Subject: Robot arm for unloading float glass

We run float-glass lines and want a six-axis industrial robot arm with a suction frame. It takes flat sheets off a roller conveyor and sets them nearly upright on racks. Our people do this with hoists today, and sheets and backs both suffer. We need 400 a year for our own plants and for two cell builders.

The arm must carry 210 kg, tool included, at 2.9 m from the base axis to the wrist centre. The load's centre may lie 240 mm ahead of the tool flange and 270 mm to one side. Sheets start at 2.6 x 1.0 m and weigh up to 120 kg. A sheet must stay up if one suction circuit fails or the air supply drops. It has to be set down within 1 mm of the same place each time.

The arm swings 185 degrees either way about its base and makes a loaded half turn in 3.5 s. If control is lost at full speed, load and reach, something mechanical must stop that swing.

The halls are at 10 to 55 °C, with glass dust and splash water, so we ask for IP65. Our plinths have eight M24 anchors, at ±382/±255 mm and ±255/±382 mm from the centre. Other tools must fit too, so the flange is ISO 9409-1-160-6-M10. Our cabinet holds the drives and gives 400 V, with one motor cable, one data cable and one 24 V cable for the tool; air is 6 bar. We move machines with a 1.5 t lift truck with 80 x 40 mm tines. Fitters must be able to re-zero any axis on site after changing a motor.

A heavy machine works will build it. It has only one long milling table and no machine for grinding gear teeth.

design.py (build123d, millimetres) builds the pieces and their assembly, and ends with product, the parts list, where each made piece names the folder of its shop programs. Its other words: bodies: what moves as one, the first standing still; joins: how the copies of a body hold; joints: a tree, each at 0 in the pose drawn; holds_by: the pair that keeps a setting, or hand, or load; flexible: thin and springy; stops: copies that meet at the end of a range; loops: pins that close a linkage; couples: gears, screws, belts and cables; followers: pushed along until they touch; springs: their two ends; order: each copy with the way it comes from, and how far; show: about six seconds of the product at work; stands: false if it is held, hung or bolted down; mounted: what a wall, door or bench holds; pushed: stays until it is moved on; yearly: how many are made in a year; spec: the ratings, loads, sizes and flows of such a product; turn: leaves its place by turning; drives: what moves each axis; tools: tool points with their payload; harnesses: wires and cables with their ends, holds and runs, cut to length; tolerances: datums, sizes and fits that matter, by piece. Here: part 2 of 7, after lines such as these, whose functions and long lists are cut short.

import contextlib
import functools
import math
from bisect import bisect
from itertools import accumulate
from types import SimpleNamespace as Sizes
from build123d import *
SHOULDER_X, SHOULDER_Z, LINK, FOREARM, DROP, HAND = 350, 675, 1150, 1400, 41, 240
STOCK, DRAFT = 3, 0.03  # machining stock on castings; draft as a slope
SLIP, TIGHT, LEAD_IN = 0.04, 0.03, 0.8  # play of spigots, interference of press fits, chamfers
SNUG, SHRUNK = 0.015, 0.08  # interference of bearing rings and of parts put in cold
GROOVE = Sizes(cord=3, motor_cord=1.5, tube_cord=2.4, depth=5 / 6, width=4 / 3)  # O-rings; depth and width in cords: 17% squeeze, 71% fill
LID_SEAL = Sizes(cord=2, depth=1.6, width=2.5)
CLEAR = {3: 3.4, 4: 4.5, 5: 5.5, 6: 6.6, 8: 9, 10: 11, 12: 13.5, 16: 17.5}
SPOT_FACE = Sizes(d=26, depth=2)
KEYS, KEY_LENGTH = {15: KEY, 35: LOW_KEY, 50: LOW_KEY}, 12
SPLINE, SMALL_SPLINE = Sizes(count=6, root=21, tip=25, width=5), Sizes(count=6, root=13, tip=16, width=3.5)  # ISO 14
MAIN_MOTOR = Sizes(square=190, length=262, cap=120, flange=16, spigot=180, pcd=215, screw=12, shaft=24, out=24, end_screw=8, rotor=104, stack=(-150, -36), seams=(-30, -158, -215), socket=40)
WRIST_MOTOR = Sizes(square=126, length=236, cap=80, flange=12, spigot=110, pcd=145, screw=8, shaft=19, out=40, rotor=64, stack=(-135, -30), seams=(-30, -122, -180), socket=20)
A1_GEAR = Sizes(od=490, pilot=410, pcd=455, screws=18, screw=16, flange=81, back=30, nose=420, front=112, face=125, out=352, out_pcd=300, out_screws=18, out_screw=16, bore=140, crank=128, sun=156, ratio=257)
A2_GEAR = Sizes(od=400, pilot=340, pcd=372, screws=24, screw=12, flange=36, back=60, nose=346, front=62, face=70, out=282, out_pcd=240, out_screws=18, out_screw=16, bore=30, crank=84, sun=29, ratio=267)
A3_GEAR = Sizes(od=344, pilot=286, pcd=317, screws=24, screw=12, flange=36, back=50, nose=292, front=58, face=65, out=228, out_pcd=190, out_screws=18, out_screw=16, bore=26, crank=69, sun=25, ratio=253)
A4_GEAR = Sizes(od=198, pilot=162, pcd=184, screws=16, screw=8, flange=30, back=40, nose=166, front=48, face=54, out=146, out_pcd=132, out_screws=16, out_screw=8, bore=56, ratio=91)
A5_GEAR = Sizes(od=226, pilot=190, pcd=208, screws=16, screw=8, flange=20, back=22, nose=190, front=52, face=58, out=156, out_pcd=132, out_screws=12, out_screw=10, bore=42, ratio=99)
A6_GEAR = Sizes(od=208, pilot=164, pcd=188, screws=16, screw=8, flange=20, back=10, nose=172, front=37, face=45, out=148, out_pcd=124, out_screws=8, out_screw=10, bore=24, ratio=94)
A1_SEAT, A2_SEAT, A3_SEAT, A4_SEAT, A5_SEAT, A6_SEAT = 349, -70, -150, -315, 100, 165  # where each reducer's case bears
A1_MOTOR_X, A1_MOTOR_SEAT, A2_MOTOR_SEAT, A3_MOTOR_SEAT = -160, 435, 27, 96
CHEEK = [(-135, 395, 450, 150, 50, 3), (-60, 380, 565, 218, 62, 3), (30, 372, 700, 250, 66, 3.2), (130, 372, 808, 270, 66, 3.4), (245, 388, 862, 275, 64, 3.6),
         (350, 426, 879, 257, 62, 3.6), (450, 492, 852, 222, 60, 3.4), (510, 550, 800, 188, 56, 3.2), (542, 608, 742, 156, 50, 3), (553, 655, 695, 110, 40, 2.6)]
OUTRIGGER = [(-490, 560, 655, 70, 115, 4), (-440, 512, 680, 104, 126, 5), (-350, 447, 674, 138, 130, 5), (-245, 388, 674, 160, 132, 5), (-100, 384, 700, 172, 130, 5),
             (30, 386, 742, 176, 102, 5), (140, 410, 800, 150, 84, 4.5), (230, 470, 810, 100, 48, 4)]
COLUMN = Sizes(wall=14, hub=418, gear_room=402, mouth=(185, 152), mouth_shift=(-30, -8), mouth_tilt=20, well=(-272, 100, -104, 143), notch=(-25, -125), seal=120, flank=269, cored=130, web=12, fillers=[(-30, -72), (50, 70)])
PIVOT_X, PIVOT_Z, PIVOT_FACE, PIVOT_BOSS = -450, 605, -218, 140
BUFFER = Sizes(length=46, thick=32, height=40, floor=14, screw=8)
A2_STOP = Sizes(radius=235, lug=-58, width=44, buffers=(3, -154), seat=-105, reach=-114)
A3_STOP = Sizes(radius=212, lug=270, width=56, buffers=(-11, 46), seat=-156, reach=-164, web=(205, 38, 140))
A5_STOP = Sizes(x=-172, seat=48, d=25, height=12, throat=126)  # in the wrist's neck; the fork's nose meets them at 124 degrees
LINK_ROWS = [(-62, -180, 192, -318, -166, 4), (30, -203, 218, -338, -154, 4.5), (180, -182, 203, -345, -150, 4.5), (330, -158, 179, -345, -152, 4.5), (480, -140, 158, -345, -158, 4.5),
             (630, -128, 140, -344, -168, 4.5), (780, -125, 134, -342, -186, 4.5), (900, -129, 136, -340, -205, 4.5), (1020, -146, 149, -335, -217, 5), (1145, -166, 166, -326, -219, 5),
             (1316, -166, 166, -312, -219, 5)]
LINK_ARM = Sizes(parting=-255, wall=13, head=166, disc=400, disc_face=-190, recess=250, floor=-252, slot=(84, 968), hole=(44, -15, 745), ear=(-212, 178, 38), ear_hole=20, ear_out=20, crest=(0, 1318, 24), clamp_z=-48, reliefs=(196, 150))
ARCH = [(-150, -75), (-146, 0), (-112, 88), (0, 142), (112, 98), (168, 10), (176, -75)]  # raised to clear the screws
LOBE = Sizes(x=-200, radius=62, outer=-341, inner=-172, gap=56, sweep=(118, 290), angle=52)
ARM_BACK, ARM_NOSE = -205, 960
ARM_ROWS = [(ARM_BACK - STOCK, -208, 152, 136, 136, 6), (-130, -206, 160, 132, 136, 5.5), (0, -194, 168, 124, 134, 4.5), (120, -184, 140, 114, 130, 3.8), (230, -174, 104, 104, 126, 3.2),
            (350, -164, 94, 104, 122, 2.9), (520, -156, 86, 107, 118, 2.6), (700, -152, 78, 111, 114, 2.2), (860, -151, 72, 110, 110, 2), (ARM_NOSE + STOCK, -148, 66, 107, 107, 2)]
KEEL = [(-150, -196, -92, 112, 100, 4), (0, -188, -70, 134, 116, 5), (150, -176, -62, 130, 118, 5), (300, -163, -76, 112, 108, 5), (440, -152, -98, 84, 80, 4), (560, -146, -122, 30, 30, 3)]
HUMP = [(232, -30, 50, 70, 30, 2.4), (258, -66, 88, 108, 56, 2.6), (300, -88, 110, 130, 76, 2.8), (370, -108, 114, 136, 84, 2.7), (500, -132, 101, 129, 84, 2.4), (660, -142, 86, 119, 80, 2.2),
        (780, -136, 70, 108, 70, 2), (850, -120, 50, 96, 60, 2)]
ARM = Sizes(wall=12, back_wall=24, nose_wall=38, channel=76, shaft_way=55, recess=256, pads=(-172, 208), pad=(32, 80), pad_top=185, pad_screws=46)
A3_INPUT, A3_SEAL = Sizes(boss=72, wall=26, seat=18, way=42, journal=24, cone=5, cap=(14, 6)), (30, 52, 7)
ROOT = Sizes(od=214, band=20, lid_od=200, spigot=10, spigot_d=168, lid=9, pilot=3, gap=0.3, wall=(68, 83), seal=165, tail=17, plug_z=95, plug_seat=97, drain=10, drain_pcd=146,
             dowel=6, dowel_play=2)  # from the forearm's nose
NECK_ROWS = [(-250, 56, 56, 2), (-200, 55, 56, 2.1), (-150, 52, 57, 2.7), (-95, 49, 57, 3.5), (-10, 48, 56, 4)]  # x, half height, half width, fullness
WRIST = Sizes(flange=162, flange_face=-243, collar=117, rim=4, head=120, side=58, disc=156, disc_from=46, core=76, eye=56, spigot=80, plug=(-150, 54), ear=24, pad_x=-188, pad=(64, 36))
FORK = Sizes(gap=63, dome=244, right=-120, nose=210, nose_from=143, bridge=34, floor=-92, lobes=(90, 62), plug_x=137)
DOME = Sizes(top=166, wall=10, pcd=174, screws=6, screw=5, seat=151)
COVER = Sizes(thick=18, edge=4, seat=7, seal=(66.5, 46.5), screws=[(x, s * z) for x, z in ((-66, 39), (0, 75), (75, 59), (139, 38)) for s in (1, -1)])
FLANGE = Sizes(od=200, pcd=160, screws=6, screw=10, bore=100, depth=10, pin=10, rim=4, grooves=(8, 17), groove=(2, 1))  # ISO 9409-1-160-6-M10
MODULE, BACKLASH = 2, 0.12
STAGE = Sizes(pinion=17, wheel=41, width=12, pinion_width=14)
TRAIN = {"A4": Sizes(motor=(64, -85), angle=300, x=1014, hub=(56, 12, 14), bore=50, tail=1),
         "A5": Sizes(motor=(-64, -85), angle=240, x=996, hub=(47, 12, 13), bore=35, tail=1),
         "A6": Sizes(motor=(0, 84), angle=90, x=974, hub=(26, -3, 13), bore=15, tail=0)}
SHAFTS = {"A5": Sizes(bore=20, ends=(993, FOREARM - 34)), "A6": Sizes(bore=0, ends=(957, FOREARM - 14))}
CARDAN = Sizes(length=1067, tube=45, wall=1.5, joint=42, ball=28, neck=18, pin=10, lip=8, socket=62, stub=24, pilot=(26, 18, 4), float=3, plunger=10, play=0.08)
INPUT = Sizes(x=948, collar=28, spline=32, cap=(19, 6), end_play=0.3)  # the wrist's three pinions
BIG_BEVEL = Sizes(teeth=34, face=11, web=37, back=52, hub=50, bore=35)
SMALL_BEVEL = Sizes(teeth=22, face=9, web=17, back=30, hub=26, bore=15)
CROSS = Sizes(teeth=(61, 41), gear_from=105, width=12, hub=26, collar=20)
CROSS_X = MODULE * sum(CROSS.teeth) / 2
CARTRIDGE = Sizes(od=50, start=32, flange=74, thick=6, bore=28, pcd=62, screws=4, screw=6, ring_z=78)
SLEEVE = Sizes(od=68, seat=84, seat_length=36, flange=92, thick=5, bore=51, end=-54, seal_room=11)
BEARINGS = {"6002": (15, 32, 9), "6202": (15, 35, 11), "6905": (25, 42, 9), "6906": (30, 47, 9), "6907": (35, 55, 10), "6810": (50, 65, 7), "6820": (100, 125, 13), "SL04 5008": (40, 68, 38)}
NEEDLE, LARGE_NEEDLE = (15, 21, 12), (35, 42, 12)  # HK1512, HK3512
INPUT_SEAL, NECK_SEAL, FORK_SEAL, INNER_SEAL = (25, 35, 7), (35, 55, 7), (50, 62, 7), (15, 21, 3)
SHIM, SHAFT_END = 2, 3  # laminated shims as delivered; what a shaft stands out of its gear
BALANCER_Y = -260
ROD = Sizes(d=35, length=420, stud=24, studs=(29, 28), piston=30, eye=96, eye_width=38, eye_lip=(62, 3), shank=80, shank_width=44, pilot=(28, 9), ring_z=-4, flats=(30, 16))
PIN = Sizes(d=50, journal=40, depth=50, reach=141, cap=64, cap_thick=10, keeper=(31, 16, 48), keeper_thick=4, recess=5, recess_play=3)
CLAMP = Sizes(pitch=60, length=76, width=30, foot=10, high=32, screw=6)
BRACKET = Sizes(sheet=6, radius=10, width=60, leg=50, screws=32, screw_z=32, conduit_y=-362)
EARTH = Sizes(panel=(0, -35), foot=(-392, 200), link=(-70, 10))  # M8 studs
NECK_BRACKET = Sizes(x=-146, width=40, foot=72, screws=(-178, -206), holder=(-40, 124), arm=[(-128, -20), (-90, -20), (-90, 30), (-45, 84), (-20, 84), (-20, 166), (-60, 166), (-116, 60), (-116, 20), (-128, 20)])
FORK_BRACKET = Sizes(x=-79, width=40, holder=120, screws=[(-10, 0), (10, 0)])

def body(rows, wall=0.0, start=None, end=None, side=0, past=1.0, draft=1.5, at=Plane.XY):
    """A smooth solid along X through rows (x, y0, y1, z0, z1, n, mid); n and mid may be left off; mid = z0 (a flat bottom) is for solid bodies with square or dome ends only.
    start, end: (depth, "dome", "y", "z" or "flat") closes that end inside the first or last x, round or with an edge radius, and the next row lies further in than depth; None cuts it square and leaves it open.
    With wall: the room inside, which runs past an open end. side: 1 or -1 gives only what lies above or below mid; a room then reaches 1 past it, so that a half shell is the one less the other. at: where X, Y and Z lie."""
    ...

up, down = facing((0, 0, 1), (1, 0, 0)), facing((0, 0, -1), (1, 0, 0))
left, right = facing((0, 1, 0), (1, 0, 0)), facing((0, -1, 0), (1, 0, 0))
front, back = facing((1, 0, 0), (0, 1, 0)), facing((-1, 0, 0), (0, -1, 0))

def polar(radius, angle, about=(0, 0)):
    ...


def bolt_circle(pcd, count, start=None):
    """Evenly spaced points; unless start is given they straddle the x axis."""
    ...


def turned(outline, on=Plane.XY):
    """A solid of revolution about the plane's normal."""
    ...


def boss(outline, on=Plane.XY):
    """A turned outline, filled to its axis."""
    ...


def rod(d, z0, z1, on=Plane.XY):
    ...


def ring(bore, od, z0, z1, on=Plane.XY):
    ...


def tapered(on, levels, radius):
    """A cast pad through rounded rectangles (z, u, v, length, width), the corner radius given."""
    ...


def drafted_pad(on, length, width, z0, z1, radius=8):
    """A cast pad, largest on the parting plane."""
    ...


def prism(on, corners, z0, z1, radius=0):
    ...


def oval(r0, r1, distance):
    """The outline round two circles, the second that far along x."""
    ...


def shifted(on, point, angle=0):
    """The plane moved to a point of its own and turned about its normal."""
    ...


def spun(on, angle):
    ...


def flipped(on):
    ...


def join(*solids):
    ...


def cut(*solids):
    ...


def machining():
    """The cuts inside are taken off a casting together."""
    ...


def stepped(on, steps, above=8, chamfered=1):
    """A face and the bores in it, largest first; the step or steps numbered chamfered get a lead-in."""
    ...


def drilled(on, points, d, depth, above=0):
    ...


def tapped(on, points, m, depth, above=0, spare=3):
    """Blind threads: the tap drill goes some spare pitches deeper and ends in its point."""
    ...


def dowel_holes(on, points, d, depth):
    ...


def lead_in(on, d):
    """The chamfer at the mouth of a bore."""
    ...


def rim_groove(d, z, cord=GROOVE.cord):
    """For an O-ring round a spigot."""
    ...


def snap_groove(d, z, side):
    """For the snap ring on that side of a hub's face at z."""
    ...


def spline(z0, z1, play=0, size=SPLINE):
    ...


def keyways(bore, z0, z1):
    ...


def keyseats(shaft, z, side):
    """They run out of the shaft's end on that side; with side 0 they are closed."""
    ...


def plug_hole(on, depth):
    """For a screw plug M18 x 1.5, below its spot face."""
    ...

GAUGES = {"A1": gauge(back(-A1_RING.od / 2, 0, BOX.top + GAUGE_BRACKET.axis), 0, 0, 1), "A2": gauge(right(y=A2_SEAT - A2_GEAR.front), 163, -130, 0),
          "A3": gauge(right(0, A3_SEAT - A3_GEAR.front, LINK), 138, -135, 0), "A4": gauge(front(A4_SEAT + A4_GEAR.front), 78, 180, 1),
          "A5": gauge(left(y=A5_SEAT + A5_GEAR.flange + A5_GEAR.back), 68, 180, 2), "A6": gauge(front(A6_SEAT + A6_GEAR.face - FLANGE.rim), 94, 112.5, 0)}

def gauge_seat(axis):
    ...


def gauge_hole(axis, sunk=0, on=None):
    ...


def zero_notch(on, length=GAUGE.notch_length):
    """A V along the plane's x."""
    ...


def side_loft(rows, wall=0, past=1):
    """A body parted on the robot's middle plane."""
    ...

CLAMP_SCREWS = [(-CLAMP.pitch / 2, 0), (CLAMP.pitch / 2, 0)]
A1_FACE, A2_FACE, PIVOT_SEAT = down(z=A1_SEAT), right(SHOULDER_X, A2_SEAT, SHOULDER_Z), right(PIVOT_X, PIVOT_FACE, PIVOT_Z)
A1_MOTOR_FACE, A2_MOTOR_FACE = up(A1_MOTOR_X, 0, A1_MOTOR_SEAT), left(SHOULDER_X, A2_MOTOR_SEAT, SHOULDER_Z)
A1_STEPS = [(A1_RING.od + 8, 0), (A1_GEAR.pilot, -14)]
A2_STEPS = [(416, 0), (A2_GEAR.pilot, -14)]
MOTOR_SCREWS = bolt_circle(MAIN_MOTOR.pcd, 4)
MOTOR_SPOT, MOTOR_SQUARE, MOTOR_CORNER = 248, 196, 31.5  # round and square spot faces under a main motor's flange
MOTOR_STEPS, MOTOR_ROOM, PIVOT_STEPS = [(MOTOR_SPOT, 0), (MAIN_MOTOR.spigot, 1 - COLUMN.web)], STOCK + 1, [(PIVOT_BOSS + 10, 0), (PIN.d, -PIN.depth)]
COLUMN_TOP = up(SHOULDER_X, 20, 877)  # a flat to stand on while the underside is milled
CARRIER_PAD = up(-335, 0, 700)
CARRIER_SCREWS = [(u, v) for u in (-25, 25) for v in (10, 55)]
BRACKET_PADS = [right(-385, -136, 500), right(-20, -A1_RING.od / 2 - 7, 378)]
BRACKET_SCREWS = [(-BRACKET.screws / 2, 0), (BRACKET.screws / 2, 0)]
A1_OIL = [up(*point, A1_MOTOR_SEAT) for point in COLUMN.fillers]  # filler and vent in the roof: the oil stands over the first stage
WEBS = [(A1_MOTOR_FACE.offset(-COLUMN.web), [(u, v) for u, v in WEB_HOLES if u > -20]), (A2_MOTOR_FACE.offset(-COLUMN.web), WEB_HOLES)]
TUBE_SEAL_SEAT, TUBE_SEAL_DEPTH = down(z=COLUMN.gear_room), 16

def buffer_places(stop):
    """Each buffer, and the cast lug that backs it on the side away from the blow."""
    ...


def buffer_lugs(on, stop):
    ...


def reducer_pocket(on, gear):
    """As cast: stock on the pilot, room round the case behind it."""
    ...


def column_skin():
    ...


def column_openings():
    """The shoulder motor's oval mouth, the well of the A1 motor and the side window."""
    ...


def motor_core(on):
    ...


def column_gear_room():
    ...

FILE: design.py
@functools.cache
def column_room():
    with BuildPart() as room:
        join(side_loft(CHEEK[1:-2], COLUMN.wall, past=-COLUMN.wall), side_loft(OUTRIGGER[1:-1], COLUMN.wall, past=-45))
        join(side_loft(OUTRIGGER[:3], COLUMN.wall + 4, past=-4), boss([(96, 40), (90, -PIVOT_FACE - PIN.depth - 6)], right(PIVOT_X + 2, 0, PIVOT_Z)))
        cut(rod(COLUMN.hub + 4, -200, STOCK, shifted(A2_MOTOR_FACE, (0, 0), 20)), rod(1400, 300, A1_MOTOR_SEAT + STOCK))
        join(tapered(A1_MOTOR_FACE, [(z, 0, 0, MAIN_MOTOR.square + 16, MAIN_MOTOR.square + 16) for z in (STOCK, 200)], 30), motor_core(A2_MOTOR_FACE))
    return room.part


def make_column():
    with BuildPart() as column:
        join(column_skin())
        cut(column_room(), *column_openings(), column_gear_room())
        with machining():
            drilled(COLUMN_TOP, [(0, 0)], 400, 0, above=20)
            stepped(A1_FACE, A1_STEPS)
            stepped(A2_FACE, A2_STEPS, above=52)
            tapped(A1_FACE, bolt_circle(A1_GEAR.pcd, A1_GEAR.screws, 10), A1_GEAR.screw, 32)
            tapped(A2_FACE, bolt_circle(A2_GEAR.pcd, A2_GEAR.screws), A2_GEAR.screw, 28)
            stepped(A2_MOTOR_FACE, MOTOR_STEPS, above=MOTOR_ROOM)
            stepped(A1_MOTOR_FACE, MOTOR_STEPS[1:], above=0, chamfered=0)
            cut(tapered(A1_MOTOR_FACE, [(z, 0, 0, MOTOR_SQUARE, MOTOR_SQUARE) for z in (0, MOTOR_ROOM)], MOTOR_CORNER))
            for on in (A1_MOTOR_FACE, A2_MOTOR_FACE):
                tapped(on, MOTOR_SCREWS, MAIN_MOTOR.screw, 22, spare=1.5)  # blind: 5 mm of iron stay before the oil
            for on, points in WEBS:
                drilled(on, points, CLEAR[6], 23)
            drilled(TUBE_SEAL_SEAT, [(0, 0)], COLUMN.seal, TUBE_SEAL_DEPTH, above=1)
            stepped(PIVOT_SEAT, PIVOT_STEPS)
            drilled(CARRIER_PAD, [(0, 0)], 180, 0, above=8)
            tapped(CARRIER_PAD, CARRIER_SCREWS, 8, 16)
            for on in BRACKET_PADS:
                drilled(on, [(0, 0)], 90, 0, above=8)
                tapped(on, BRACKET_SCREWS, 8, 16)
            tapped(right(SHOULDER_X, A2_STOP.seat, SHOULDER_Z), [p for p, *_ in buffer_places(A2_STOP)], BUFFER.screw, 20)
            for on in A1_OIL:
                plug_hole(on, 35)
    return column.part


# ================================================================ link arm
LINK_PLANE = Plane((0, 0, 0), x_dir=(0, 0, 1), z_dir=(0, 1, 0))
LINK_FOOT, LINK_HEAD = left(y=A2_SEAT - A2_GEAR.face + 4), left(0, A3_SEAT - A3_GEAR.face + 4, LINK)
FOOT_STEPS, HEAD_STEPS = [(350, 0), (A2_GEAR.out, -4)], [(300, 0), (A3_GEAR.out, -4)]
LOBE_FACE = right(LOBE.x, LOBE.outer)
KEEPER_SEAT, KEEPER_SCREW = spun(LOBE_FACE.offset(-PIN.recess), LOBE.angle), [(PIN.keeper[2], 0)]
EAR_FACE = right(LINK_ARM.ear[0], LINK_ARM.parting - LINK_ARM.ear_out, LINK_ARM.ear[1])  # the link arm is lifted by this ear
EYE_PIN_MOUTHS = [(KEEPER_SEAT, PIN.d), (right(LOBE.x, BALANCER_Y + LOBE.gap / 2), PIN.journal)]
LINK_FLOORS = [right(y=LINK_ARM.disc_face - 1), right(0, LINK_ARM.floor, LINK)]


@functools.cache
def link_skin():
    mid = LINK_ARM.parting
    with BuildPart() as skin:
        join(body([(*row, mid) for row in LINK_ROWS], end=(LINK_ARM.head, "z"), at=LINK_PLANE))
        with BuildPart(mode=Mode.PRIVATE) as lobe:
            for y, less in ((LOBE.outer - STOCK, 12), (LOBE.outer + 10, 2), (mid, 0), (LOBE.inner - 12, 2), (LOBE.inner, 12)):
                with BuildSketch(shifted(right(LOBE.x, y), (0, 0), LOBE.angle)):
                    add(oval(LOBE.radius - less, 40 - less, 150))
            loft(ruled=True)
        join(lobe.part)
        with BuildPart(mode=Mode.PRIVATE) as arch:
            for y, grow in ((LINK_ARM.disc_face, 1), (-360, 1.05)):
                with BuildSketch(right(y=y)):
                    with BuildLine():
                        curve = Spline([(x * grow, z * grow) for x, z in ARCH])
                        Line(curve @ 1, curve @ 0)
                    make_face()
            loft()
        cut(arch.part)
        deep = LINK_ARM.disc_face - LINK_FOOT.origin.Y
        join(boss([(LINK_ARM.disc, deep - 1), (LINK_ARM.disc - 4, -16), (344, -4), (340, STOCK)], shifted(LINK_FOOT, (0, 0), 90)))
        join(boss([(304, -30), (290, STOCK)], LINK_HEAD))
        for (x, z, r), angle, inward in ((LINK_ARM.ear, -30, 50), (LINK_ARM.crest, -90, 20)):
            with BuildPart(mode=Mode.PRIVATE) as ear:
                for y, less in ((mid - LINK_ARM.ear_out, 4), (mid, 0), (mid + inward, 4)):
                    with BuildSketch(shifted(right(x, y, z), (0, 0), angle)):
                        add(oval(r - less, r + 8 - less, 1.5 * r))
                loft(ruled=True)
            join(ear.part)
        for stop, z, y0, length in ((A2_STOP, 0, LINK_ARM.disc_face + 1, 44), (A3_STOP, LINK, -225, 50)):
            at = shifted(right(0, y0, z), polar(stop.radius, stop.lug), stop.lug)
            join(tapered(at, [(0, -22 * (z == 0), 0, length + 44 * (z == 0) + 6, stop.width + 5), (y0 - stop.reach, 0, 0, length, stop.width)], 10))
        cut(*(boss([(d - 6, -7), (d, 2 * STOCK)], on) for on, d in zip((LINK_FOOT, LINK_HEAD), LINK_ARM.reliefs)))
        cut(boss([(LINK_ARM.recess - 8, 0), (LINK_ARM.recess + 4, 100)], right(0, LINK_ARM.floor, LINK)))
    return skin.part


def rod_slot():
    """The pocket in the lobe in which the counterbalance's eye swings."""
    with BuildPart() as slot:
        with BuildSketch(right(LOBE.x, BALANCER_Y)):
            Circle(ROD.eye / 2 + 5)
            first, last = LOBE.sweep
            Polygon(polar(34, first - 90), polar(150, first, polar(34, first - 90)), polar(170, 200), polar(150, last, polar(34, last + 90)), polar(34, last + 90), align=None)
        extrude(amount=LOBE.gap / 2, both=True)
    return slot.part


def keeper_recess():
    large, small, length = PIN.keeper
    return oval(large + PIN.recess_play, small + PIN.recess_play, length)


@functools.cache
def link_room():
    width, z0 = LINK_ARM.slot
    d, x, z = LINK_ARM.hole
    with BuildPart() as room:
        join(body([(*row, LINK_ARM.parting) for row in LINK_ROWS[1:-2]], LINK_ARM.wall, past=-25, at=LINK_PLANE))
        cut(rod(LINK_ARM.disc - 30, LINK_ARM.disc_face - 3, 0, left()), rod(2 * LOBE.radius + 40, 0, 400, right(LOBE.x)))
        join(tapered(right(0, 0, z0 + 35), [(8 - LINK_ARM.floor, 0, 0, width, 130), (360, 0, 0, width + 6, 136)], 30), rod(d, -230, -150, left(x, 0, z)))
    return room.part


def make_link_arm():
    with BuildPart() as link:
        join(link_skin())
        cut(link_room(), rod_slot())
        with machining():
            for on, steps, gear, floor in ((LINK_FOOT, FOOT_STEPS, A2_GEAR, LINK_ARM.disc_face), (LINK_HEAD, HEAD_STEPS, A3_GEAR, LINK_ARM.floor)):
                screws = bolt_circle(gear.out_pcd, gear.out_screws)
                stepped(on, steps)
                drilled(on, screws, CLEAR[gear.out_screw], 60)
                drilled(right(0, floor, on.origin.Z), screws, SPOT_FACE.d, SPOT_FACE.depth, above=6)
            drilled(LOBE_FACE, [(0, 0)], PIN.d, BALANCER_Y - LOBE.outer, above=8)
            drilled(LOBE_FACE, [(0, 0)], PIN.journal, PIN.reach)
            cut(turned([(0, -PIN.reach), (PIN.journal - 0.5, -PIN.reach), (0, -PIN.reach - 0.3 * (PIN.journal - 0.5))], LOBE_FACE))
            for on in LINK_FLOORS:
                stepped(on, [(SPOT_FACE.d, -SPOT_FACE.depth), (18, -18), (16.5, -60)], chamfered=None)
                tapped(shifted(on, (0, LINK_ARM.clamp_z)), CLAMP_SCREWS, CLAMP.screw, 14)
            cut(extrude(KEEPER_SEAT * keeper_recess(), amount=20, dir=KEEPER_SEAT.z_dir, mode=Mode.PRIVATE))
            tapped(KEEPER_SEAT, KEEPER_SCREW, 8, 16)
            drilled(EAR_FACE, [(0, 0)], LINK_ARM.ear_hole, 72)
            tapped(LINK_FLOORS[0], [EARTH.link], 8, 16)
            gauge_hole("A2")
            gauge_hole("A3", 75)
        for on, d in EYE_PIN_MOUTHS:
            lead_in(on, d)
    return link.part


# ================================================================ forearm
A3_FACE, A3_MOTOR_FACE = right(y=A3_SEAT), left(y=A3_MOTOR_SEAT)
ARM_REAR, ARM_FRONT = back(ARM_BACK, 0, -DROP), front(ARM_NOSE, 0, -DROP)
A3_STEPS, ARM_FRONT_STEPS = [(356, 0), (A3_GEAR.pilot, -14)], [(ROOT.od + 16, 0), (ROOT.spigot_d, -12)]
A3_MOTOR_STEPS = [(MOTOR_SPOT, 0), (MAIN_MOTOR.spigot, -20)]
A3_WALL = A3_FACE.offset(-A3_GEAR.back - 4)  # its oil side
A3_WALL_STEPS = [(A3_SEAL[1], -A3_SEAL[2] - 1), (BEARINGS["6906"][1] - TIGHT, -A3_INPUT.seat), (A3_INPUT.way, -A3_INPUT.wall - 1)]
ARM_TOP, ARM_CLAMP_PAD = up(z=ARM.pad_top), up(335, -66, 126)
ARM_FLATS = [*((up(x, 0, ARM.pad_top), ARM.pad[0] + 4, ARM.pad[1] + 4) for x in ARM.pads), (shifted(ARM_CLAMP_PAD, (0, 28)), CLAMP.length + 12, 100)]
BOOM_SCREWS = [(x, side * ARM.pad_screws / 2) for x in ARM.pads for side in (1, -1)]
WRIST_MOTOR_SEATS = [back(ARM_BACK, stage.motor[0], stage.motor[1] - DROP) for stage in TRAIN.values()]
PINION_AXES = [polar(MODULE * (STAGE.pinion + STAGE.wheel) / 2, stage.angle) for stage in TRAIN.values()]
NOSE_FIXTURE = [bolt_circle(A4_GEAR.pcd, A4_GEAR.screws, 0)[k] for k in (3, 4, 5, 10, 11, 13, 14)]  # in line with the motors' bores; the casting is bolted down by them for milling


def cardan_line(stage, pinion):
    """From the joint at the motor, z toward the joint at the wrist."""
    across = Vector(0, *pinion) - Vector(0, *stage.motor)
    along = across + Vector(math.sqrt(CARDAN.length ** 2 - across.length ** 2))
    return Axis((ARM_BACK + CARDAN.socket, stage.motor[0], stage.motor[1] - DROP), along)


CARDAN_LINES = [cardan_line(*pair) for pair in zip(TRAIN.values(), PINION_AXES)]


@functools.cache
def forearm_skin():
    with BuildPart() as skin:
        join(side_loft(ARM_ROWS), side_loft(KEEL), side_loft(HUMP), boss([(A3_GEAR.od - 40, -20), (A3_GEAR.od + 8, 0), (A3_GEAR.od, STOCK - A3_SEAT)], right()))
        join(*buffer_lugs(right(), A3_STOP))
        (radius, thick, span), middle, grow = A3_STOP.web, sum(A3_STOP.buffers) / 2, -2 * DRAFT * A3_STOP.seat
        join(drafted_pad(shifted(right(), polar(radius, middle), middle), thick + grow, span + grow, -6, BUFFER.height - A3_STOP.seat - 4))  # ties the two lugs into one block
        join(*(drafted_pad(right(x, 0, ARM.pad_top - 45), ARM.pad[0], 100, -ARM.pad[1] / 2, ARM.pad[1] / 2, 4) for x in ARM.pads))
        join(drafted_pad(right(ARM_CLAMP_PAD.origin.X, 0, ARM_CLAMP_PAD.origin.Z - 32), CLAMP.length + 8, 74, -10, 86, 4))
        cut(boss([(A3_STEPS[0][0] - 2, STOCK), (A3_STEPS[0][0] + 2, 50)], A3_FACE), reducer_pocket(A3_FACE, A3_GEAR))
        cut(boss([(ARM.recess, STOCK), (ARM.recess + 16, 16), (ARM.recess + 130, 49)], A3_MOTOR_FACE))
    return skin.part


@functools.cache
def forearm_room():
    with BuildPart() as room:
        join(side_loft(ARM_ROWS, ARM.wall, past=-ARM.back_wall - STOCK), *(side_loft(rows, ARM.wall, past=-ARM.wall) for rows in (HUMP[1:], KEEL[:-1])))
        cut(boss([(A3_GEAR.pilot + 14, ARM.channel), (A3_GEAR.pilot + 14, 104), (A3_GEAR.od, 112), (A3_GEAR.od, 150)], right()))
        cut(boss([(A3_INPUT.boss, -A3_INPUT.wall), (A3_INPUT.boss + 20, 10 - A3_INPUT.wall)], A3_WALL))
        cut(boss([(ARM.recess + 16, ARM.channel), (ARM.recess + 30, 102), (ARM.recess + 160, 140)], left()), rod(300, -ARM.nose_wall, 10, ARM_FRONT))
        join(rod(ROOT.spigot_d - 2 * STOCK, -60, 10, ARM_FRONT), rod(MAIN_MOTOR.spigot - 2 * STOCK, -22, 10, A3_MOTOR_FACE))
        join(*(rod(ARM.shaft_way, 0, 320, Plane(line.position, z_dir=line.direction)) for line in CARDAN_LINES[:2]))
        join(*(rod(WRIST_MOTOR.spigot - 2 * STOCK, -ARM.back_wall - 2, 10, on) for on in WRIST_MOTOR_SEATS))
    return room.part


def make_forearm():
    with BuildPart() as arm:
        join(forearm_skin())
        cut(forearm_room())
        with machining():
            stepped(A3_FACE, A3_STEPS)
            stepped(A3_MOTOR_FACE, A3_MOTOR_STEPS, above=STOCK + 1)
            stepped(ARM_FRONT, ARM_FRONT_STEPS)
            cut(rod(600, 0, 8, ARM_REAR), *(Solid.make_box(length, width, 10, shifted(on, (-length / 2, -width / 2))) for on, length, width in ARM_FLATS))
            stepped(A3_WALL, A3_WALL_STEPS, above=0, chamfered=(0, 1))
            drilled(ARM_FRONT, NOSE_FIXTURE, CLEAR[6], ARM.nose_wall + 2)
            tapped(A3_FACE, bolt_circle(A3_GEAR.pcd, A3_GEAR.screws), A3_GEAR.screw, 27)
            drilled(A3_MOTOR_FACE, MOTOR_SCREWS, MAIN_MOTOR.screw, 22)
            tapped(ARM_FRONT, bolt_circle(A4_GEAR.pcd, A4_GEAR.screws), A4_GEAR.screw, 27)
            tapped(ARM_TOP, BOOM_SCREWS, 8, 16)
            tapped(right(y=A3_STOP.seat), [p for p, *_ in buffer_places(A3_STOP)], BUFFER.screw, 20)
            tapped(ARM_CLAMP_PAD, CLAMP_SCREWS, CLAMP.screw, 14)
            for on in WRIST_MOTOR_SEATS:
                stepped(on, [(WRIST_MOTOR.spigot, -ARM.back_wall - 1)], above=0, chamfered=0)
                tapped(on, bolt_circle(WRIST_MOTOR.pcd, 4), WRIST_MOTOR.screw, 21)
    return arm.part


# ================================================================ wrist housings
ROOT_LENGTH = FOREARM + A4_SEAT - ARM_NOSE
WRIST_BACK = back(A4_SEAT + A4_GEAR.face - WRIST.rim)
WRIST_LEFT, WRIST_RIGHT = left(y=A5_SEAT + A5_GEAR.flange - A5_GEAR.face), right(y=-WRIST.side)
WRIST_BACK_STEPS = [(190, 0), (A4_GEAR.out, -WRIST.rim), (SLEEVE.flange + 1, -WRIST.rim - SLEEVE.thick), (SLEEVE.seat, -WRIST.rim - SLEEVE.seat_length - 2)]
WRIST_LEFT_STEPS = [(170, 0), (WRIST.spigot, -24)]
WRIST_RIGHT_STEPS = [(130, 0), (BEARINGS["6810"][1] - SNUG, -BEARINGS["6810"][2]), (FORK_SEAL[1], -24)]
FORK_LEFT, FORK_RIGHT, FORK_NOSE, GEAR_FLOOR = left(y=A5_SEAT), right(y=FORK.right), front(A6_SEAT), right(y=FORK.floor)
FORK_LEFT_STEPS = [(2 * A6_SEAT + 30, 0), (A5_GEAR.pilot, -40), (WRIST.disc + 8, WRIST.disc_from - 4 - A5_SEAT)]
FORK_NOSE_STEPS = [(280, 0), (A6_GEAR.pilot, -A6_GEAR.back - 1), (52, CROSS_X + 10 - A6_SEAT)]
CROSS_AXES = [(0, 0), (CROSS_X, 0)]
FORK_FIXTURE = [(u, v) for u, v in bolt_circle(A5_GEAR.pcd, A5_GEAR.screws) if u < 0]  # these tap holes go through: the casting is bolted down by them for milling
CARTRIDGE_SCREWS = [(x + u, v) for x, _ in CROSS_AXES for u, v in bolt_circle(CARTRIDGE.pcd, CARTRIDGE.screws)]
GEAR_POCKETS = [MODULE * (teeth + 2) + 2.5 for teeth in CROSS.teeth]
ROOT_SCREWS, ROOT_DOWEL = bolt_circle(A4_GEAR.pcd, 4), (A4_GEAR.pcd / 2, 0)  # they keep the oil room shut while the wrist is off the arm
ROOT_PLUGS = [left(0, ROOT.plug_seat, ROOT.plug_z), right(0, -ROOT.plug_seat, ROOT.plug_z)]  # filler on top; drain below
ROOT_DRAINS = [polar(ROOT.drain_pcd / 2, angle) for angle in (10, 90, 170, 225, 315)]  # between the pinions, one at the lowest point
LID_INSIDE = ROOT.lid + ROOT.pilot
NECK_PLUG, FORK_PLUG = left(*WRIST.plug), left(FORK.plug_x, A5_SEAT)  # for the oil of the mitre and cross gears
NECK_BRACKET_SCREWS = [(x, 0) for x in NECK_BRACKET.screws]
FORK_BRACKET_SCREWS = [(FORK_BRACKET.x + BRACKET.screw_z, u) for u, _ in FORK_BRACKET.screws]
A5_BUFFER_SEATS = [up(A5_STOP.x, 0, A5_STOP.seat), down(A5_STOP.x, 0, -A5_STOP.seat)]


def make_wrist_root():
    """The gear case of the three spur stages, which carries the forearm's taper on; its skirt hides the lid. z runs from the forearm's nose."""
    bore, c, (z0, z1), (_, seat, width) = A4_GEAR.pilot, LEAD_IN, ROOT.wall, BEARINGS["6905"]
    middle, rear, skirt = BEARINGS["6810"][1], down(z=ROOT.lid), ROOT.lid_od + 1
    with BuildPart() as root:
        add(turned([(bore + 2 * c, ROOT.lid), (skirt, ROOT.lid), (skirt, ROOT.gap), (ROOT.od, ROOT.gap), (ROOT.od, ROOT.band), (A4_GEAR.od, ROOT_LENGTH - 1.5), (A4_GEAR.od - 3, ROOT_LENGTH),
                    (bore + 2 * c, ROOT_LENGTH), (bore, ROOT_LENGTH - c), (bore, z1), (middle + 2 * c, z1), (middle, z1 - c), (middle, z0), (bore, z0), (bore, ROOT.lid + c)]))
        drilled(rear, bolt_circle(A4_GEAR.pcd, A4_GEAR.screws), CLEAR[A4_GEAR.screw], ROOT_LENGTH)
        for point in PINION_AXES:
            stepped(down(*point, z0), [(seat, -width), (INPUT_SEAL[1], z0 - z1)], above=0, chamfered=None)
        drilled(down(z=z0), ROOT_DRAINS, ROOT.drain, z1 - z0)
        tapped(rear, ROOT_SCREWS, 5, 15)
        tapped(up(z=ROOT_LENGTH), ROOT_SCREWS, 6, 17)
        dowel_holes(rear, [ROOT_DOWEL], ROOT.dowel, 11)
        for on in ROOT_PLUGS:
            plug_hole(on, 28)
    return root.part


def root_seal_line():
    return Wire.make_circle((ROOT.seal + LID_SEAL.cord) / 2)


def make_root_lid():
    """Shuts the gear case, carries the rear bearings of the pinions and the A6 shaft, and centres the wrist in the forearm."""
    pilot, spigot, c, (_, seat, width) = A4_GEAR.pilot - SLIP, ROOT.spigot_d - SLIP, LEAD_IN, BEARINGS["6905"]
    with BuildPart() as lid:
        add(boss([(spigot - 2 * c, -ROOT.spigot), (spigot, c - ROOT.spigot), (spigot, 0), (ROOT.lid_od - 1, 0), (ROOT.lid_od, 0.5), (ROOT.lid_od, ROOT.lid - 0.5), (ROOT.lid_od - 1, ROOT.lid),
                  (pilot, ROOT.lid), (pilot, LID_INSIDE - c), (pilot - 2 * c, LID_INSIDE)]))
        for point in PINION_AXES:
            stepped(up(*point, LID_INSIDE), [(seat, -width), (INPUT_SEAL[1], -LID_INSIDE - ROOT.spigot)], above=0, chamfered=0)
        stepped(up(z=LID_INSIDE), [(BEARINGS["6202"][1], -ROOT.tail)], above=0, chamfered=0)
        seal_groove(up(z=ROOT.lid), root_seal_line())
        drilled(down(), bolt_circle(A4_GEAR.pcd, A4_GEAR.screws), CLEAR[A4_GEAR.screw], ROOT.lid)
        drilled(down(), ROOT_SCREWS, CLEAR[5], ROOT.lid)
        drilled(down(), ROOT_SCREWS, 10, 5.5)
        with BuildSketch(), Locations(ROOT_DOWEL):
            SlotCenterToCenter(ROOT.dowel_play, ROOT.dowel + SLIP / 2)  # the pilot centres the lid, so the dowel only sets the angle
        extrude(amount=ROOT.lid, mode=Mode.SUBTRACT)
    return lid.part


@functools.cache
def wrist_skin():
    x0 = WRIST_BACK.origin.X - STOCK
    with BuildPart() as skin:
        join(body([(x, -wide, wide, -high, high, n, 0) for x, high, wide, n in NECK_ROWS]))
        join(boss([(WRIST.flange + 2, x0), (WRIST.flange - 4, WRIST.flange_face + 1.5), (WRIST.collar + 2, WRIST.flange_face + 5), (WRIST.collar - 11, WRIST.flange_face + 14)], shifted(front(), (0, 0), 45)))
        join(rod(WRIST.ear, x0 - WRIST.flange_face, 1.5, shifted(gauge_seat("A4"), (0, 0), 20)))
        length, width = WRIST.pad
        join(drafted_pad(up(WRIST.pad_x, 12 - WRIST.side), length, 2 * (12 + STOCK), -width / 2, width / 2, 2))
        y1 = WRIST_LEFT.origin.Y + STOCK
        join(boss([(WRIST.head - 8, -WRIST.side - STOCK), (WRIST.head, 6 - WRIST.side), (WRIST.head, WRIST.disc_from - 2), (WRIST.disc, WRIST.disc_from), (WRIST.disc, y1)], left()))
    return skin.part


def wrist_room():
    x0 = WRIST_BACK.origin.X
    with BuildPart() as room:
        join(boss([(WRIST.core + 3, x0 - 10), (WRIST.core + 3, x0 + 44), (WRIST.core, x0 + 50), (WRIST.core - 1, -20)], front()))
        join(boss([(WRIST.eye, -70), (WRIST.eye, -40), (WRIST.core + 4, -38), (WRIST.core + 4, 36), (WRIST.spigot - 5, 40), (WRIST.spigot - 5, 72)], left()))
    return room.part


def make_wrist_body():
    screws = bolt_circle(A4_GEAR.out_pcd, A4_GEAR.out_screws)
    with BuildPart() as wrist:
        join(wrist_skin())
        cut(wrist_room())
        with machining():
            stepped(WRIST_BACK, WRIST_BACK_STEPS)
            stepped(WRIST_LEFT, WRIST_LEFT_STEPS)
            stepped(WRIST_RIGHT, WRIST_RIGHT_STEPS)
            cut(rod(WRIST.pad[0] + 16, 0, 10, shifted(WRIST_RIGHT, (WRIST.pad_x, 0))))
            tapped(WRIST_RIGHT, NECK_BRACKET_SCREWS, CLAMP.screw, 11, spare=2)
            drilled(WRIST_BACK, screws, CLEAR[A4_GEAR.out_screw], 30)
            cut(ring(WRIST.collar, 190, 0, 10, front(WRIST.flange_face)))
            drilled(WRIST_LEFT, carrier_screws(A5_GEAR), A5_GEAR.out_screw, 20)
            plug_hole(NECK_PLUG, 20)
            gauge_hole("A4")
            for on in A5_BUFFER_SEATS:
                drilled(on, [(0, 0)], A5_STOP.d, 0, above=A5_STOP.height)
    return wrist.part


def carrier_screws(gear):
    """The A5 carrier has none where the wrist's neck lies behind its disc."""
    points = bolt_circle(gear.out_pcd, gear.out_screws)
    return [polar(gear.out_pcd / 2, 20 * k - 110) for k in range(gear.out_screws)] if gear is A5_GEAR else points


@functools.cache
def fork_skin():
    r, slope = FORK.bridge, 180 - A5_STOP.throat
    waist = lambda half: prism(front(), [(side * (half + 0.02 * abs(z)), side * z) for side in (1, -1) for z in (-200, 0, 200)], -200, 300)
    with BuildPart() as skin:
        with BuildSketch(right(y=A5_SEAT + STOCK)):
            add(oval(FORK.dome / 2, 88, 130))
        extrude(amount=A5_SEAT + STOCK - 20)
        add(boss([(340, -130), (340, 0), (290, 70), (FORK.nose - 6, FORK.nose_from + 10)], shifted(front(), (0, 0), 180)), mode=Mode.INTERSECT)
        with BuildSketch(right(y=-20)):
            add(oval(*FORK.lobes, CROSS_X))
        extrude(amount=STOCK - FORK.right - 20)
        cut(waist(21))
        throat = [polar(r, 90 + slope, (CROSS_X, 0)), (CROSS_X - r, 0), polar(r, -90 - slope, (CROSS_X, 0))]
        with BuildSketch(right(), mode=Mode.PRIVATE) as mouth:
            with BuildLine():
                ThreePointArc(*throat)
                Polyline(throat[0], polar(160, slope, throat[0]), (-140, 160), (-140, -160), polar(160, -slope, throat[2]), throat[2])
            make_face()
        cut(extrude(mouth.sketch, amount=A5_SEAT, both=True, mode=Mode.PRIVATE) & waist(FORK.gap + 1))
        add(rod(2 * r - 2, -25, 25, left(CROSS_X)))
        add(boss([(60, 92), (FORK.nose, FORK.nose_from), (FORK.nose, A6_SEAT + STOCK)], shifted(front(), (0, 0), 90)))
    return skin.part


def make_swing_fork():
    with BuildPart() as fork:
        join(fork_skin())
        stepped(FORK_LEFT, FORK_LEFT_STEPS)
        stepped(FORK_NOSE, FORK_NOSE_STEPS)
        cut(rod(500, 0, 10, FORK_RIGHT))
        for point, d in zip(CROSS_AXES, GEAR_POCKETS):
            drilled(FORK_RIGHT, [point], d, FORK.floor - FORK.right)
            stepped(shifted(GEAR_FLOOR, point), [(CARTRIDGE.od, FORK.floor + 10)], above=0, chamfered=0)
        tapped(GEAR_FLOOR, CARTRIDGE_SCREWS, CARTRIDGE.screw, 12)
        tapped(FORK_RIGHT, COVER.screws, 6, 12)
        tapped(FORK_LEFT, bolt_circle(A5_GEAR.pcd, A5_GEAR.screws), A5_GEAR.screw, 18)
        drilled(FORK_LEFT, FORK_FIXTURE, 6.8, A5_SEAT - FORK.gap)
        tapped(FORK_NOSE, bolt_circle(A6_GEAR.pcd, A6_GEAR.screws), A6_GEAR.screw, 17, spare=2)
        plug_hole(FORK_PLUG, A5_SEAT - 20)
        gauge_hole("A6", 20)
    return fork.part


DOME_RIM, DOME_INSIDE = A5_SEAT + 1, A5_SEAT + A5_GEAR.flange + A5_GEAR.back
DOME_GAUGE = up(*GAUGES["A5"].at, gauge_seat("A5").origin.Y)


def dome_skin(stock=0):
    seat, rim, crown = DOME_INSIDE - stock, FORK.dome / 2, DOME.top - DOME.wall
    with BuildPart() as skin:
        with BuildSketch(Plane.XZ):
            with BuildLine():
                knee = (rim - 1, DOME_INSIDE - 10)
                Polyline((0, DOME.top), (0, crown), (72, crown), (80, DOME_INSIDE), *[(81, seat)] * bool(stock), (106 - stock, seat), (rim - 6 - stock, seat - 10), (rim - 6 - stock, DOME_RIM - stock),
                         (rim + stock * DRAFT, DOME_RIM - stock), knee)
                RadiusArc(knee, (rim - 24, DOME.top - 6), -30)
                RadiusArc((rim - 24, DOME.top - 6), (20, DOME.top), -600)
                Line((20, DOME.top), (0, DOME.top))
            make_face()
        revolve(axis=Axis.Z)
        add(boss([(26, DOME_INSIDE + 3), (30, crown + 1)], up(*GAUGES["A5"].at)))
    return skin.part


def make_wrist_dome():
    """Covers the back of the sealed A5 reducer; z is the wrist's y."""
    with BuildPart() as dome:
        join(dome_skin())
        drilled(up(z=DOME.seat), bolt_circle(DOME.pcd, DOME.screws), CLEAR[DOME.screw], 12)
        drilled(up(z=DOME.seat), bolt_circle(DOME.pcd, DOME.screws), 10, 0, above=15)
        gauge_hole("A5", 15, DOME_GAUGE)
    return dome.part


def cover_seal_line():
    return oval(*COVER.seal, CROSS_X).wire()

def seal_groove(on, line):
    outer, inner = (line.offset_2d(side * LID_SEAL.width / 2) for side in (1, -1))
    cut(on.location * Solid.extrude(Face(outer, [inner]), (0, 0, -LID_SEAL.depth)))


def make_lid_seal(line):
    """As it lies in its groove, below z = 0."""
    return Solid.sweep(Face(Wire.make_circle(LID_SEAL.cord / 2, Plane(line @ 0 - (0, 0, LID_SEAL.depth / 2), z_dir=line % 0))), line)


def make_oval_cover():
    with BuildPart() as cover:
        with BuildSketch():
            add(oval(*FORK.lobes, CROSS_X))
        extrude(amount=COVER.thick)
        chamfer(cover.edges().group_by(Axis.Z)[-1], 4)
        drilled(up(z=COVER.seat), COVER.screws, CLEAR[6], COVER.seat)
        drilled(up(z=COVER.seat), COVER.screws, 14, 0, above=COVER.thick)
        tapped(up(z=COVER.thick), FORK_BRACKET_SCREWS, CLAMP.screw, 11, spare=2)
        seal_groove(down(), cover_seal_line())
    return cover.part


FLANGE_THICK = HAND - A6_SEAT - A6_GEAR.face
FLANGE_PIN = [polar(FLANGE.pcd / 2, 0)]
FLANGE_NOTCH = flipped(shifted(up(z=-FLANGE.rim), polar(-(FLANGE.od + A6_GEAR.out) / 4, GAUGES["A6"].angle), GAUGES["A6"].angle))
FLANGE_NOTCH_LENGTH = (FLANGE.od - A6_GEAR.out) / 2 + 2  # right across the rim


def make_tool_flange():
    t, c = FLANGE_THICK, LEAD_IN
    with BuildPart() as flange:
        add(turned([(0, 0), (A6_GEAR.out, 0), (A6_GEAR.out, c - FLANGE.rim), (A6_GEAR.out + 2 * c, -FLANGE.rim), (FLANGE.od - 3, -FLANGE.rim), (FLANGE.od, 1.5 - FLANGE.rim), (FLANGE.od, t - 1.5),
                    (FLANGE.od - 3, t), (FLANGE.bore + 2 * c, t), (FLANGE.bore, t - c), (FLANGE.bore, t - FLANGE.depth), (0, t - FLANGE.depth)]))
        drilled(up(z=t), carrier_screws(A6_GEAR), CLEAR[10], t)
        drilled(up(z=t), carrier_screws(A6_GEAR), 18, 12)
        tapped(up(z=t), bolt_circle(FLANGE.pcd, FLANGE.screws), FLANGE.screw, 18)
        drilled(up(z=t), FLANGE_PIN, FLANGE.pin, t + FLANGE.rim)
        width, depth = FLANGE.groove
        cut(*(ring(FLANGE.od - 2 * depth, FLANGE.od + 1, z, z + width) for z in FLANGE.grooves))
        zero_notch(FLANGE_NOTCH, FLANGE_NOTCH_LENGTH)
    return flange.part


# ================================================================ wrist drive train
def flank(teeth, module=MODULE):
    """Radius and half angle of an involute tooth, from root to tip; pressure angle 20 degrees."""
    pitch = module * teeth / 2
    base, root, tip = pitch * math.cos(math.radians(20)), pitch - 1.25 * module, pitch + module
    involute = lambda r: math.tan(a := math.acos(min(base / r, 1))) - a
    half = (math.pi * module / 2 - BACKLASH) / (2 * pitch) + involute(pitch)
    start = max(base, root)
    return [(r, math.degrees(half - involute(r))) for r in [root] * (base > root) + [start, (start + tip) / 2, tip]]


def gear_outline(teeth):
    side = flank(teeth)
    with BuildSketch() as sketch:
        with BuildLine():
            for k in range(teeth):
                rise, fall = ([polar(r, 360 * k / teeth + way * a) for r, a in side] for way in (-1, 1))
                edges = [Edge.make_three_point_arc(*rise[-3:]), Edge.make_line(rise[-1], fall[-1]), Edge.make_three_point_arc(*fall[-3:])]
                edges += [Edge.make_line(*points[:2]) for points in (rise, fall) if len(side) > 3]
                add([*edges, Edge.make_line(fall[0], polar(side[0][0], 360 * (k + 1) / teeth - side[0][1]))], clean=False)
        make_face()
    return sketch.sketch


def spur_gear(teeth, width, hub, shaft, tight):
    """Teeth from z = 0, a hub (d, z0, z1) and a keyed bore."""
    with BuildPart() as gear:
        extrude(gear_outline(teeth), amount=width, dir=(0, 0, 1))
        add(rod(*hub))
        cut(rod(shaft - tight, -200, 200))
        keyways(shaft, -200, 200)
    return gear.part


INPUT_SHOULDERS = (ARM_NOSE + LID_INSIDE + INPUT.end_play - INPUT.x, ARM_NOSE + ROOT.wall[0] - INPUT.x)
INPUT_LENGTH = INPUT_SHOULDERS[1] + BEARINGS["6905"][2]


def pinion_rim(axis):
    z = TRAIN[axis].x - INPUT.x + (STAGE.width - STAGE.pinion_width) / 2
    return z, z + STAGE.pinion_width


def make_pinion(axis):
    """Runs between two bearings; the cardan shaft plugs into its rear end. A tail behind z = 0 meets a shaft that lies more aslant."""
    d, (z0, z1), end, root, cap = BEARINGS["6905"][0] + 0.01, INPUT_SHOULDERS, INPUT_LENGTH, SMALL_SPLINE.root, INPUT.cap[0]
    rear = -TRAIN[axis].tail
    with BuildPart() as pinion:
        add(boss([(d - 1.5, rear), (d, rear + 2), (d, z0), (INPUT.collar, z0), (INPUT.collar, z1), (d, z1), (d, end - 0.5), (d - 1, end)]))
        extrude(Pos(Z=pinion_rim(axis)[0]) * gear_outline(STAGE.pinion), amount=STAGE.pinion_width, dir=(0, 0, 1))
        cut(boss([(root + 6, rear), (root, rear + 3), (root, INPUT.spline), (cap, INPUT.spline), (cap, end)]), spline(rear, INPUT.spline, size=SMALL_SPLINE))
    return pinion.part


def make_wheel(axis):
    return spur_gear(STAGE.wheel, STAGE.width, TRAIN[axis].hub, TRAIN[axis].bore, TIGHT)


def make_cross_gear(k):
    return spur_gear(CROSS.teeth[k], CROSS.width, (CROSS.hub, CARTRIDGE.thick - FORK.floor - CROSS.gear_from, 0), SMALL_BEVEL.bore, SNUG)


def make_a4_pinion():
    return make_pinion("A4")


def make_a5_pinion():
    return make_pinion("A5")


def make_a6_pinion():
    return make_pinion("A6")


def make_a4_wheel():
    return make_wheel("A4")


def make_a5_wheel():
    return make_wheel("A5")


def make_a6_wheel():
    return make_wheel("A6")


def make_large_cross_gear():
    return make_cross_gear(0)


def make_small_cross_gear():
    return make_cross_gear(1)


def make_bevel_gear(size):
    """A bought mitre gear, its apex at the origin and its back toward +z."""
    cone = MODULE * size.teeth / math.sqrt(2)
    side = flank(size.teeth * math.sqrt(2))
    spot = lambda r, scale=1: (scale * r * math.sqrt(2), scale * (2 * cone - r) / math.sqrt(2))  # diameter and height on the back cone
    toe, root, tip = 1 - size.face / cone, cone - 2 * MODULE, cone + 1.2 * MODULE
    corners = [(r, -a) for r, a in side] + side[::-1]
    rays = [Vector(*polar(spot(r)[0] / spot(r)[1] / 2, a * math.sqrt(2) + 360 * k / size.teeth), 1) for k in range(size.teeth) for r, a in corners]
    near, far = 5, size.back + 5
    faces = [[ray * z for ray in rays] for z in (near, far)] + [[a * near, b * near, b * far, a * far] for a, b in zip(rays, rays[1:] + rays[:1])]
    with BuildPart() as gear:
        (d0, z0), (d1, z1) = spot(root, toe), spot(root)
        add(turned([(size.bore - SNUG, size.web), (size.bore + 8, size.web), (d0, z0), spot(tip, toe), spot(tip), (d1, z1), (size.hub, max(z1, size.web + 7)), (size.hub, size.back), (size.bore - SNUG, size.back)]))
        add(Solid(Shell([Face(Wire.make_polygon(face)) for face in faces])).fix(), mode=Mode.INTERSECT, clean=False)
        keyways(size.bore, 0, size.back)
    return gear.part


def key_places(axis):
    """The middles of the wheel's and the bevel gear's keys, from the rear end of the shaft, and the side on which the shaft ends."""
    x0, stage, bevel = SHAFTS[axis].ends[0], TRAIN[axis], BIG_BEVEL if axis == "A5" else SMALL_BEVEL
    return [(stage.x + stage.hub[2] / 2 - x0, -1 * (axis == "A5")), (FOREARM - bevel.web - KEY_LENGTH / 2 - 0.5 - x0, 1)]


SLEEVE_START = A4_SEAT + A4_GEAR.face + 0.2
NECK_BEARINGS = (SLEEVE_START + SLEEVE.seal_room, SLEEVE.end - BEARINGS["6907"][2])


def snap_places(axis):
    """The faces of hubs and bearings that snap rings hold, from the rear end of the shaft, and the ring's side."""
    (x0, x1), stage = SHAFTS[axis].ends, TRAIN[axis]
    between = [(stage.x + stage.hub[2] - x0, 1), (FOREARM + NECK_BEARINGS[0] - x0, -1)] if axis == "A5" else []
    return [(SHAFT_END, -1), *between, (x1 - x0 - SHAFT_END, 1)]


def make_drive_shaft(axis):
    od, bore, (x0, x1) = TRAIN[axis].bore, SHAFTS[axis].bore, SHAFTS[axis].ends
    with BuildPart() as shaft:
        add(turned([(bore, 0), (od - 0.8, 0), (od, LEAD_IN), (od, x1 - x0 - LEAD_IN), (od - 0.8, x1 - x0), (bore, x1 - x0)]))
        for z, side in snap_places(axis):
            snap_groove(od, z, side)
        for z, side in key_places(axis):
            keyseats(od, z, side)
        if axis == "A5":
            cut(rod(INNER_SEAL[1], 0, INNER_SEAL[2] + 1), rod(NEEDLE[1], x1 - x0 - NEEDLE[2], x1 - x0))
    return shaft.part


def make_a5_shaft():
    return make_drive_shaft("A5")


def make_a6_shaft():
    return make_drive_shaft("A6")


CARTRIDGE_END = CARTRIDGE.thick - FORK.floor
CROSS_KEYS = [(SMALL_BEVEL.web + KEY_LENGTH / 2 + 0.5, -1), (CROSS.gear_from + CROSS.width - KEY_LENGTH / 2 - 0.5, 1)]
CROSS_SNAPS = [(SMALL_BEVEL.web, -1), (CROSS.gear_from + CROSS.width, 1)]


def make_cross_shaft():
    d, width, z0, z1 = SMALL_BEVEL.bore + 0.01, BEARINGS["6002"][2], SMALL_BEVEL.web - SHAFT_END, CROSS.gear_from + CROSS.width + 2.5
    with BuildPart() as shaft:
        add(boss([(d - 1, z0), (d, z0 + 0.5), (d, CARTRIDGE.start + width), (CROSS.collar, CARTRIDGE.start + width), (CROSS.collar, CARTRIDGE_END - width), (d, CARTRIDGE_END - width), (d, z1 - 0.5), (d - 1, z1)]))
        for z, side in CROSS_SNAPS:
            snap_groove(SMALL_BEVEL.bore, z, side)
        for z, side in CROSS_KEYS:
            keyseats(SMALL_BEVEL.bore, z, side)
    return shaft.part


def make_cross_cartridge():
    """The bearings are tight on the shaft only; their outer rings slide in against the shoulders."""
    (_, seat, width), od, z0, z1 = BEARINGS["6002"], CARTRIDGE.od - 0.01, CARTRIDGE.start, CARTRIDGE_END
    with BuildPart() as cartridge:
        add(turned([(seat + 1, z0), (od - 2, z0), (od, z0 + 1), (od, -FORK.floor), (CARTRIDGE.flange, -FORK.floor), (CARTRIDGE.flange, z1), (seat + 1, z1), (seat, z1 - 0.5), (seat, z1 - width),
                    (CARTRIDGE.bore, z1 - width), (CARTRIDGE.bore, z0 + width), (seat, z0 + width), (seat, z0 + 0.5)]))
        drilled(up(z=z1), bolt_circle(CARTRIDGE.pcd, CARTRIDGE.screws), CLEAR[CARTRIDGE.screw], CARTRIDGE.thick)
        rim_groove(CARTRIDGE.od, CARTRIDGE.ring_z, LID_SEAL.cord)
    return cartridge.part


def make_neck_sleeve():
    """Carries the A5 bevel pinion's two bearings; z is the wrist's x."""
    (_, seat, width), od, z0, z1 = BEARINGS["6907"], SLEEVE.seat + TIGHT, SLEEVE_START, SLEEVE.end
    z2, z3 = A4_SEAT + A4_GEAR.face + SLEEVE.thick, A4_SEAT + A4_GEAR.face + SLEEVE.seat_length
    seat -= SNUG
    with BuildPart() as sleeve:
        add(turned([(seat + 1, z0), (SLEEVE.flange, z0), (SLEEVE.flange, z2), (od, z2), (od, z3 - 1), (od - 2, z3), (SLEEVE.od, z3), (SLEEVE.od, z1 - 1), (SLEEVE.od - 2, z1), (seat + 1, z1), (seat, z1 - 0.5),
                    (seat, z1 - width), (SLEEVE.bore, z1 - width), (SLEEVE.bore, NECK_BEARINGS[0] + width), (seat, NECK_BEARINGS[0] + width), (seat, z0 + 0.5)]))
    return sleeve.part


# ================================================================ bought servo motors: the flange face on z = 0, the shaft toward +z
MOTOR_SPIGOT, MOTOR_RING_Z = 10, 2  # 6 mm of pilot centre the motor before its O-ring enters


def motor_section(m, less=0):
    with BuildSketch() as sketch:
        Rectangle(m.square - less, m.square - less)
        with Locations(bolt_circle(m.pcd + 3 * m.screw, 4)):
            Circle(2.5 * m.screw + less / 2, mode=Mode.SUBTRACT)
        Circle(m.pcd / 2 + m.screw / 2, mode=Mode.INTERSECT)
    return sketch.sketch


def motor_sockets(m):
    """Mouth, way out and diameter of the power and the resolver socket: M40 for a main motor's power, M17 for the rest."""
    x = m.square / 2 + m.socket / 2 + 5
    if m is MAIN_MOTOR:
        return [((x, 10, -120), (0, 1, 0), m.socket), ((m.square / 2 + 18, 10, -160), (0, 1, 0), 22)]
    return [((x, -16, -182), (0, 0, 1), m.socket), ((x, 16, -182), (0, 0, 1), m.socket)]


def motor_rooms(m):
    """Rear bearing, brake and resolver along the shaft."""
    z = m.stack[0] - 16
    return (z - 12, z), (z - 50, z - 14), (-m.length + 8, -m.length + 28)


def make_motor_housing(m):
    bearing, brake, resolver = motor_rooms(m)
    with BuildPart() as housing:
        with BuildSketch(down()):
            Rectangle(m.square, m.square)
            Circle(m.pcd / 2 + m.screw + 3, mode=Mode.INTERSECT)
        extrude(amount=m.flange)
        extrude(motor_section(m, 3), amount=m.length - 16, dir=(0, 0, -1))
        for z0, z1 in zip((0, *m.seams), (*m.seams, 20 - m.length)):
            extrude(Pos(Z=z0 - 1) * motor_section(m), amount=z0 - z1 - 2, dir=(0, 0, -1))
        add(boss([(m.cap - 8, -m.length), (m.cap, 4 - m.length), (m.cap, 17 - m.length)]))
        with BuildSketch(down(z=16 - m.length)), Locations(bolt_circle(1.3 * m.cap, 4)):  # the heads of the tie screws
            Circle(0.6 * m.screw)
            RegularPolygon(0.35 * m.screw, 6, mode=Mode.SUBTRACT)
        extrude(amount=0.7 * m.screw)
        add(boss([(m.spigot - SLIP, 0), (m.spigot - SLIP, MOTOR_SPIGOT - 1), (m.spigot - 2, MOTOR_SPIGOT), (m.spigot - 16, MOTOR_SPIGOT), (m.spigot - 20, 4)]))
        rim_groove(m.spigot, MOTOR_RING_Z, GROOVE.motor_cord)
        for (x, y, z), way, d in motor_sockets(m):
            add(rod(d, -32, 0, Plane((x, y, z), z_dir=way)))
            add(rod(min(d - 2, 26), m.square / 2 - x - 5, 0, front(*(Vector(x, y, z) - 18 * Vector(way)))))
        seat = m.shaft + 28
        cut(boss([(m.shaft + 7, 5), (m.shaft + 7, -4), (seat, -4), (seat, -18), (m.square - 24, -18), (m.square - 24, bearing[1] + 2), (seat, bearing[1] + 2), (seat, brake[1]),
                  (m.cap + 10, brake[1]), (m.cap + 10, brake[0]), (52, brake[0]), (52, resolver[0] - 2)]))
        drilled(up(), bolt_circle(m.pcd, 4), CLEAR[m.screw], m.flange)
    return housing.part


def make_motor_stator(m):
    (z0, z1), od, bore = m.stack, m.square - 24, m.rotor + 2
    with BuildPart() as stator:
        add(turned([(bore, z0), (bore + 6, z0 - 11), (od - 14, z0 - 11), (od - 10, z0), (od, z0), (od, z1), (od - 10, z1), (od - 14, z1 + 11), (bore + 6, z1 + 11), (bore, z1)]))
    return stator.part
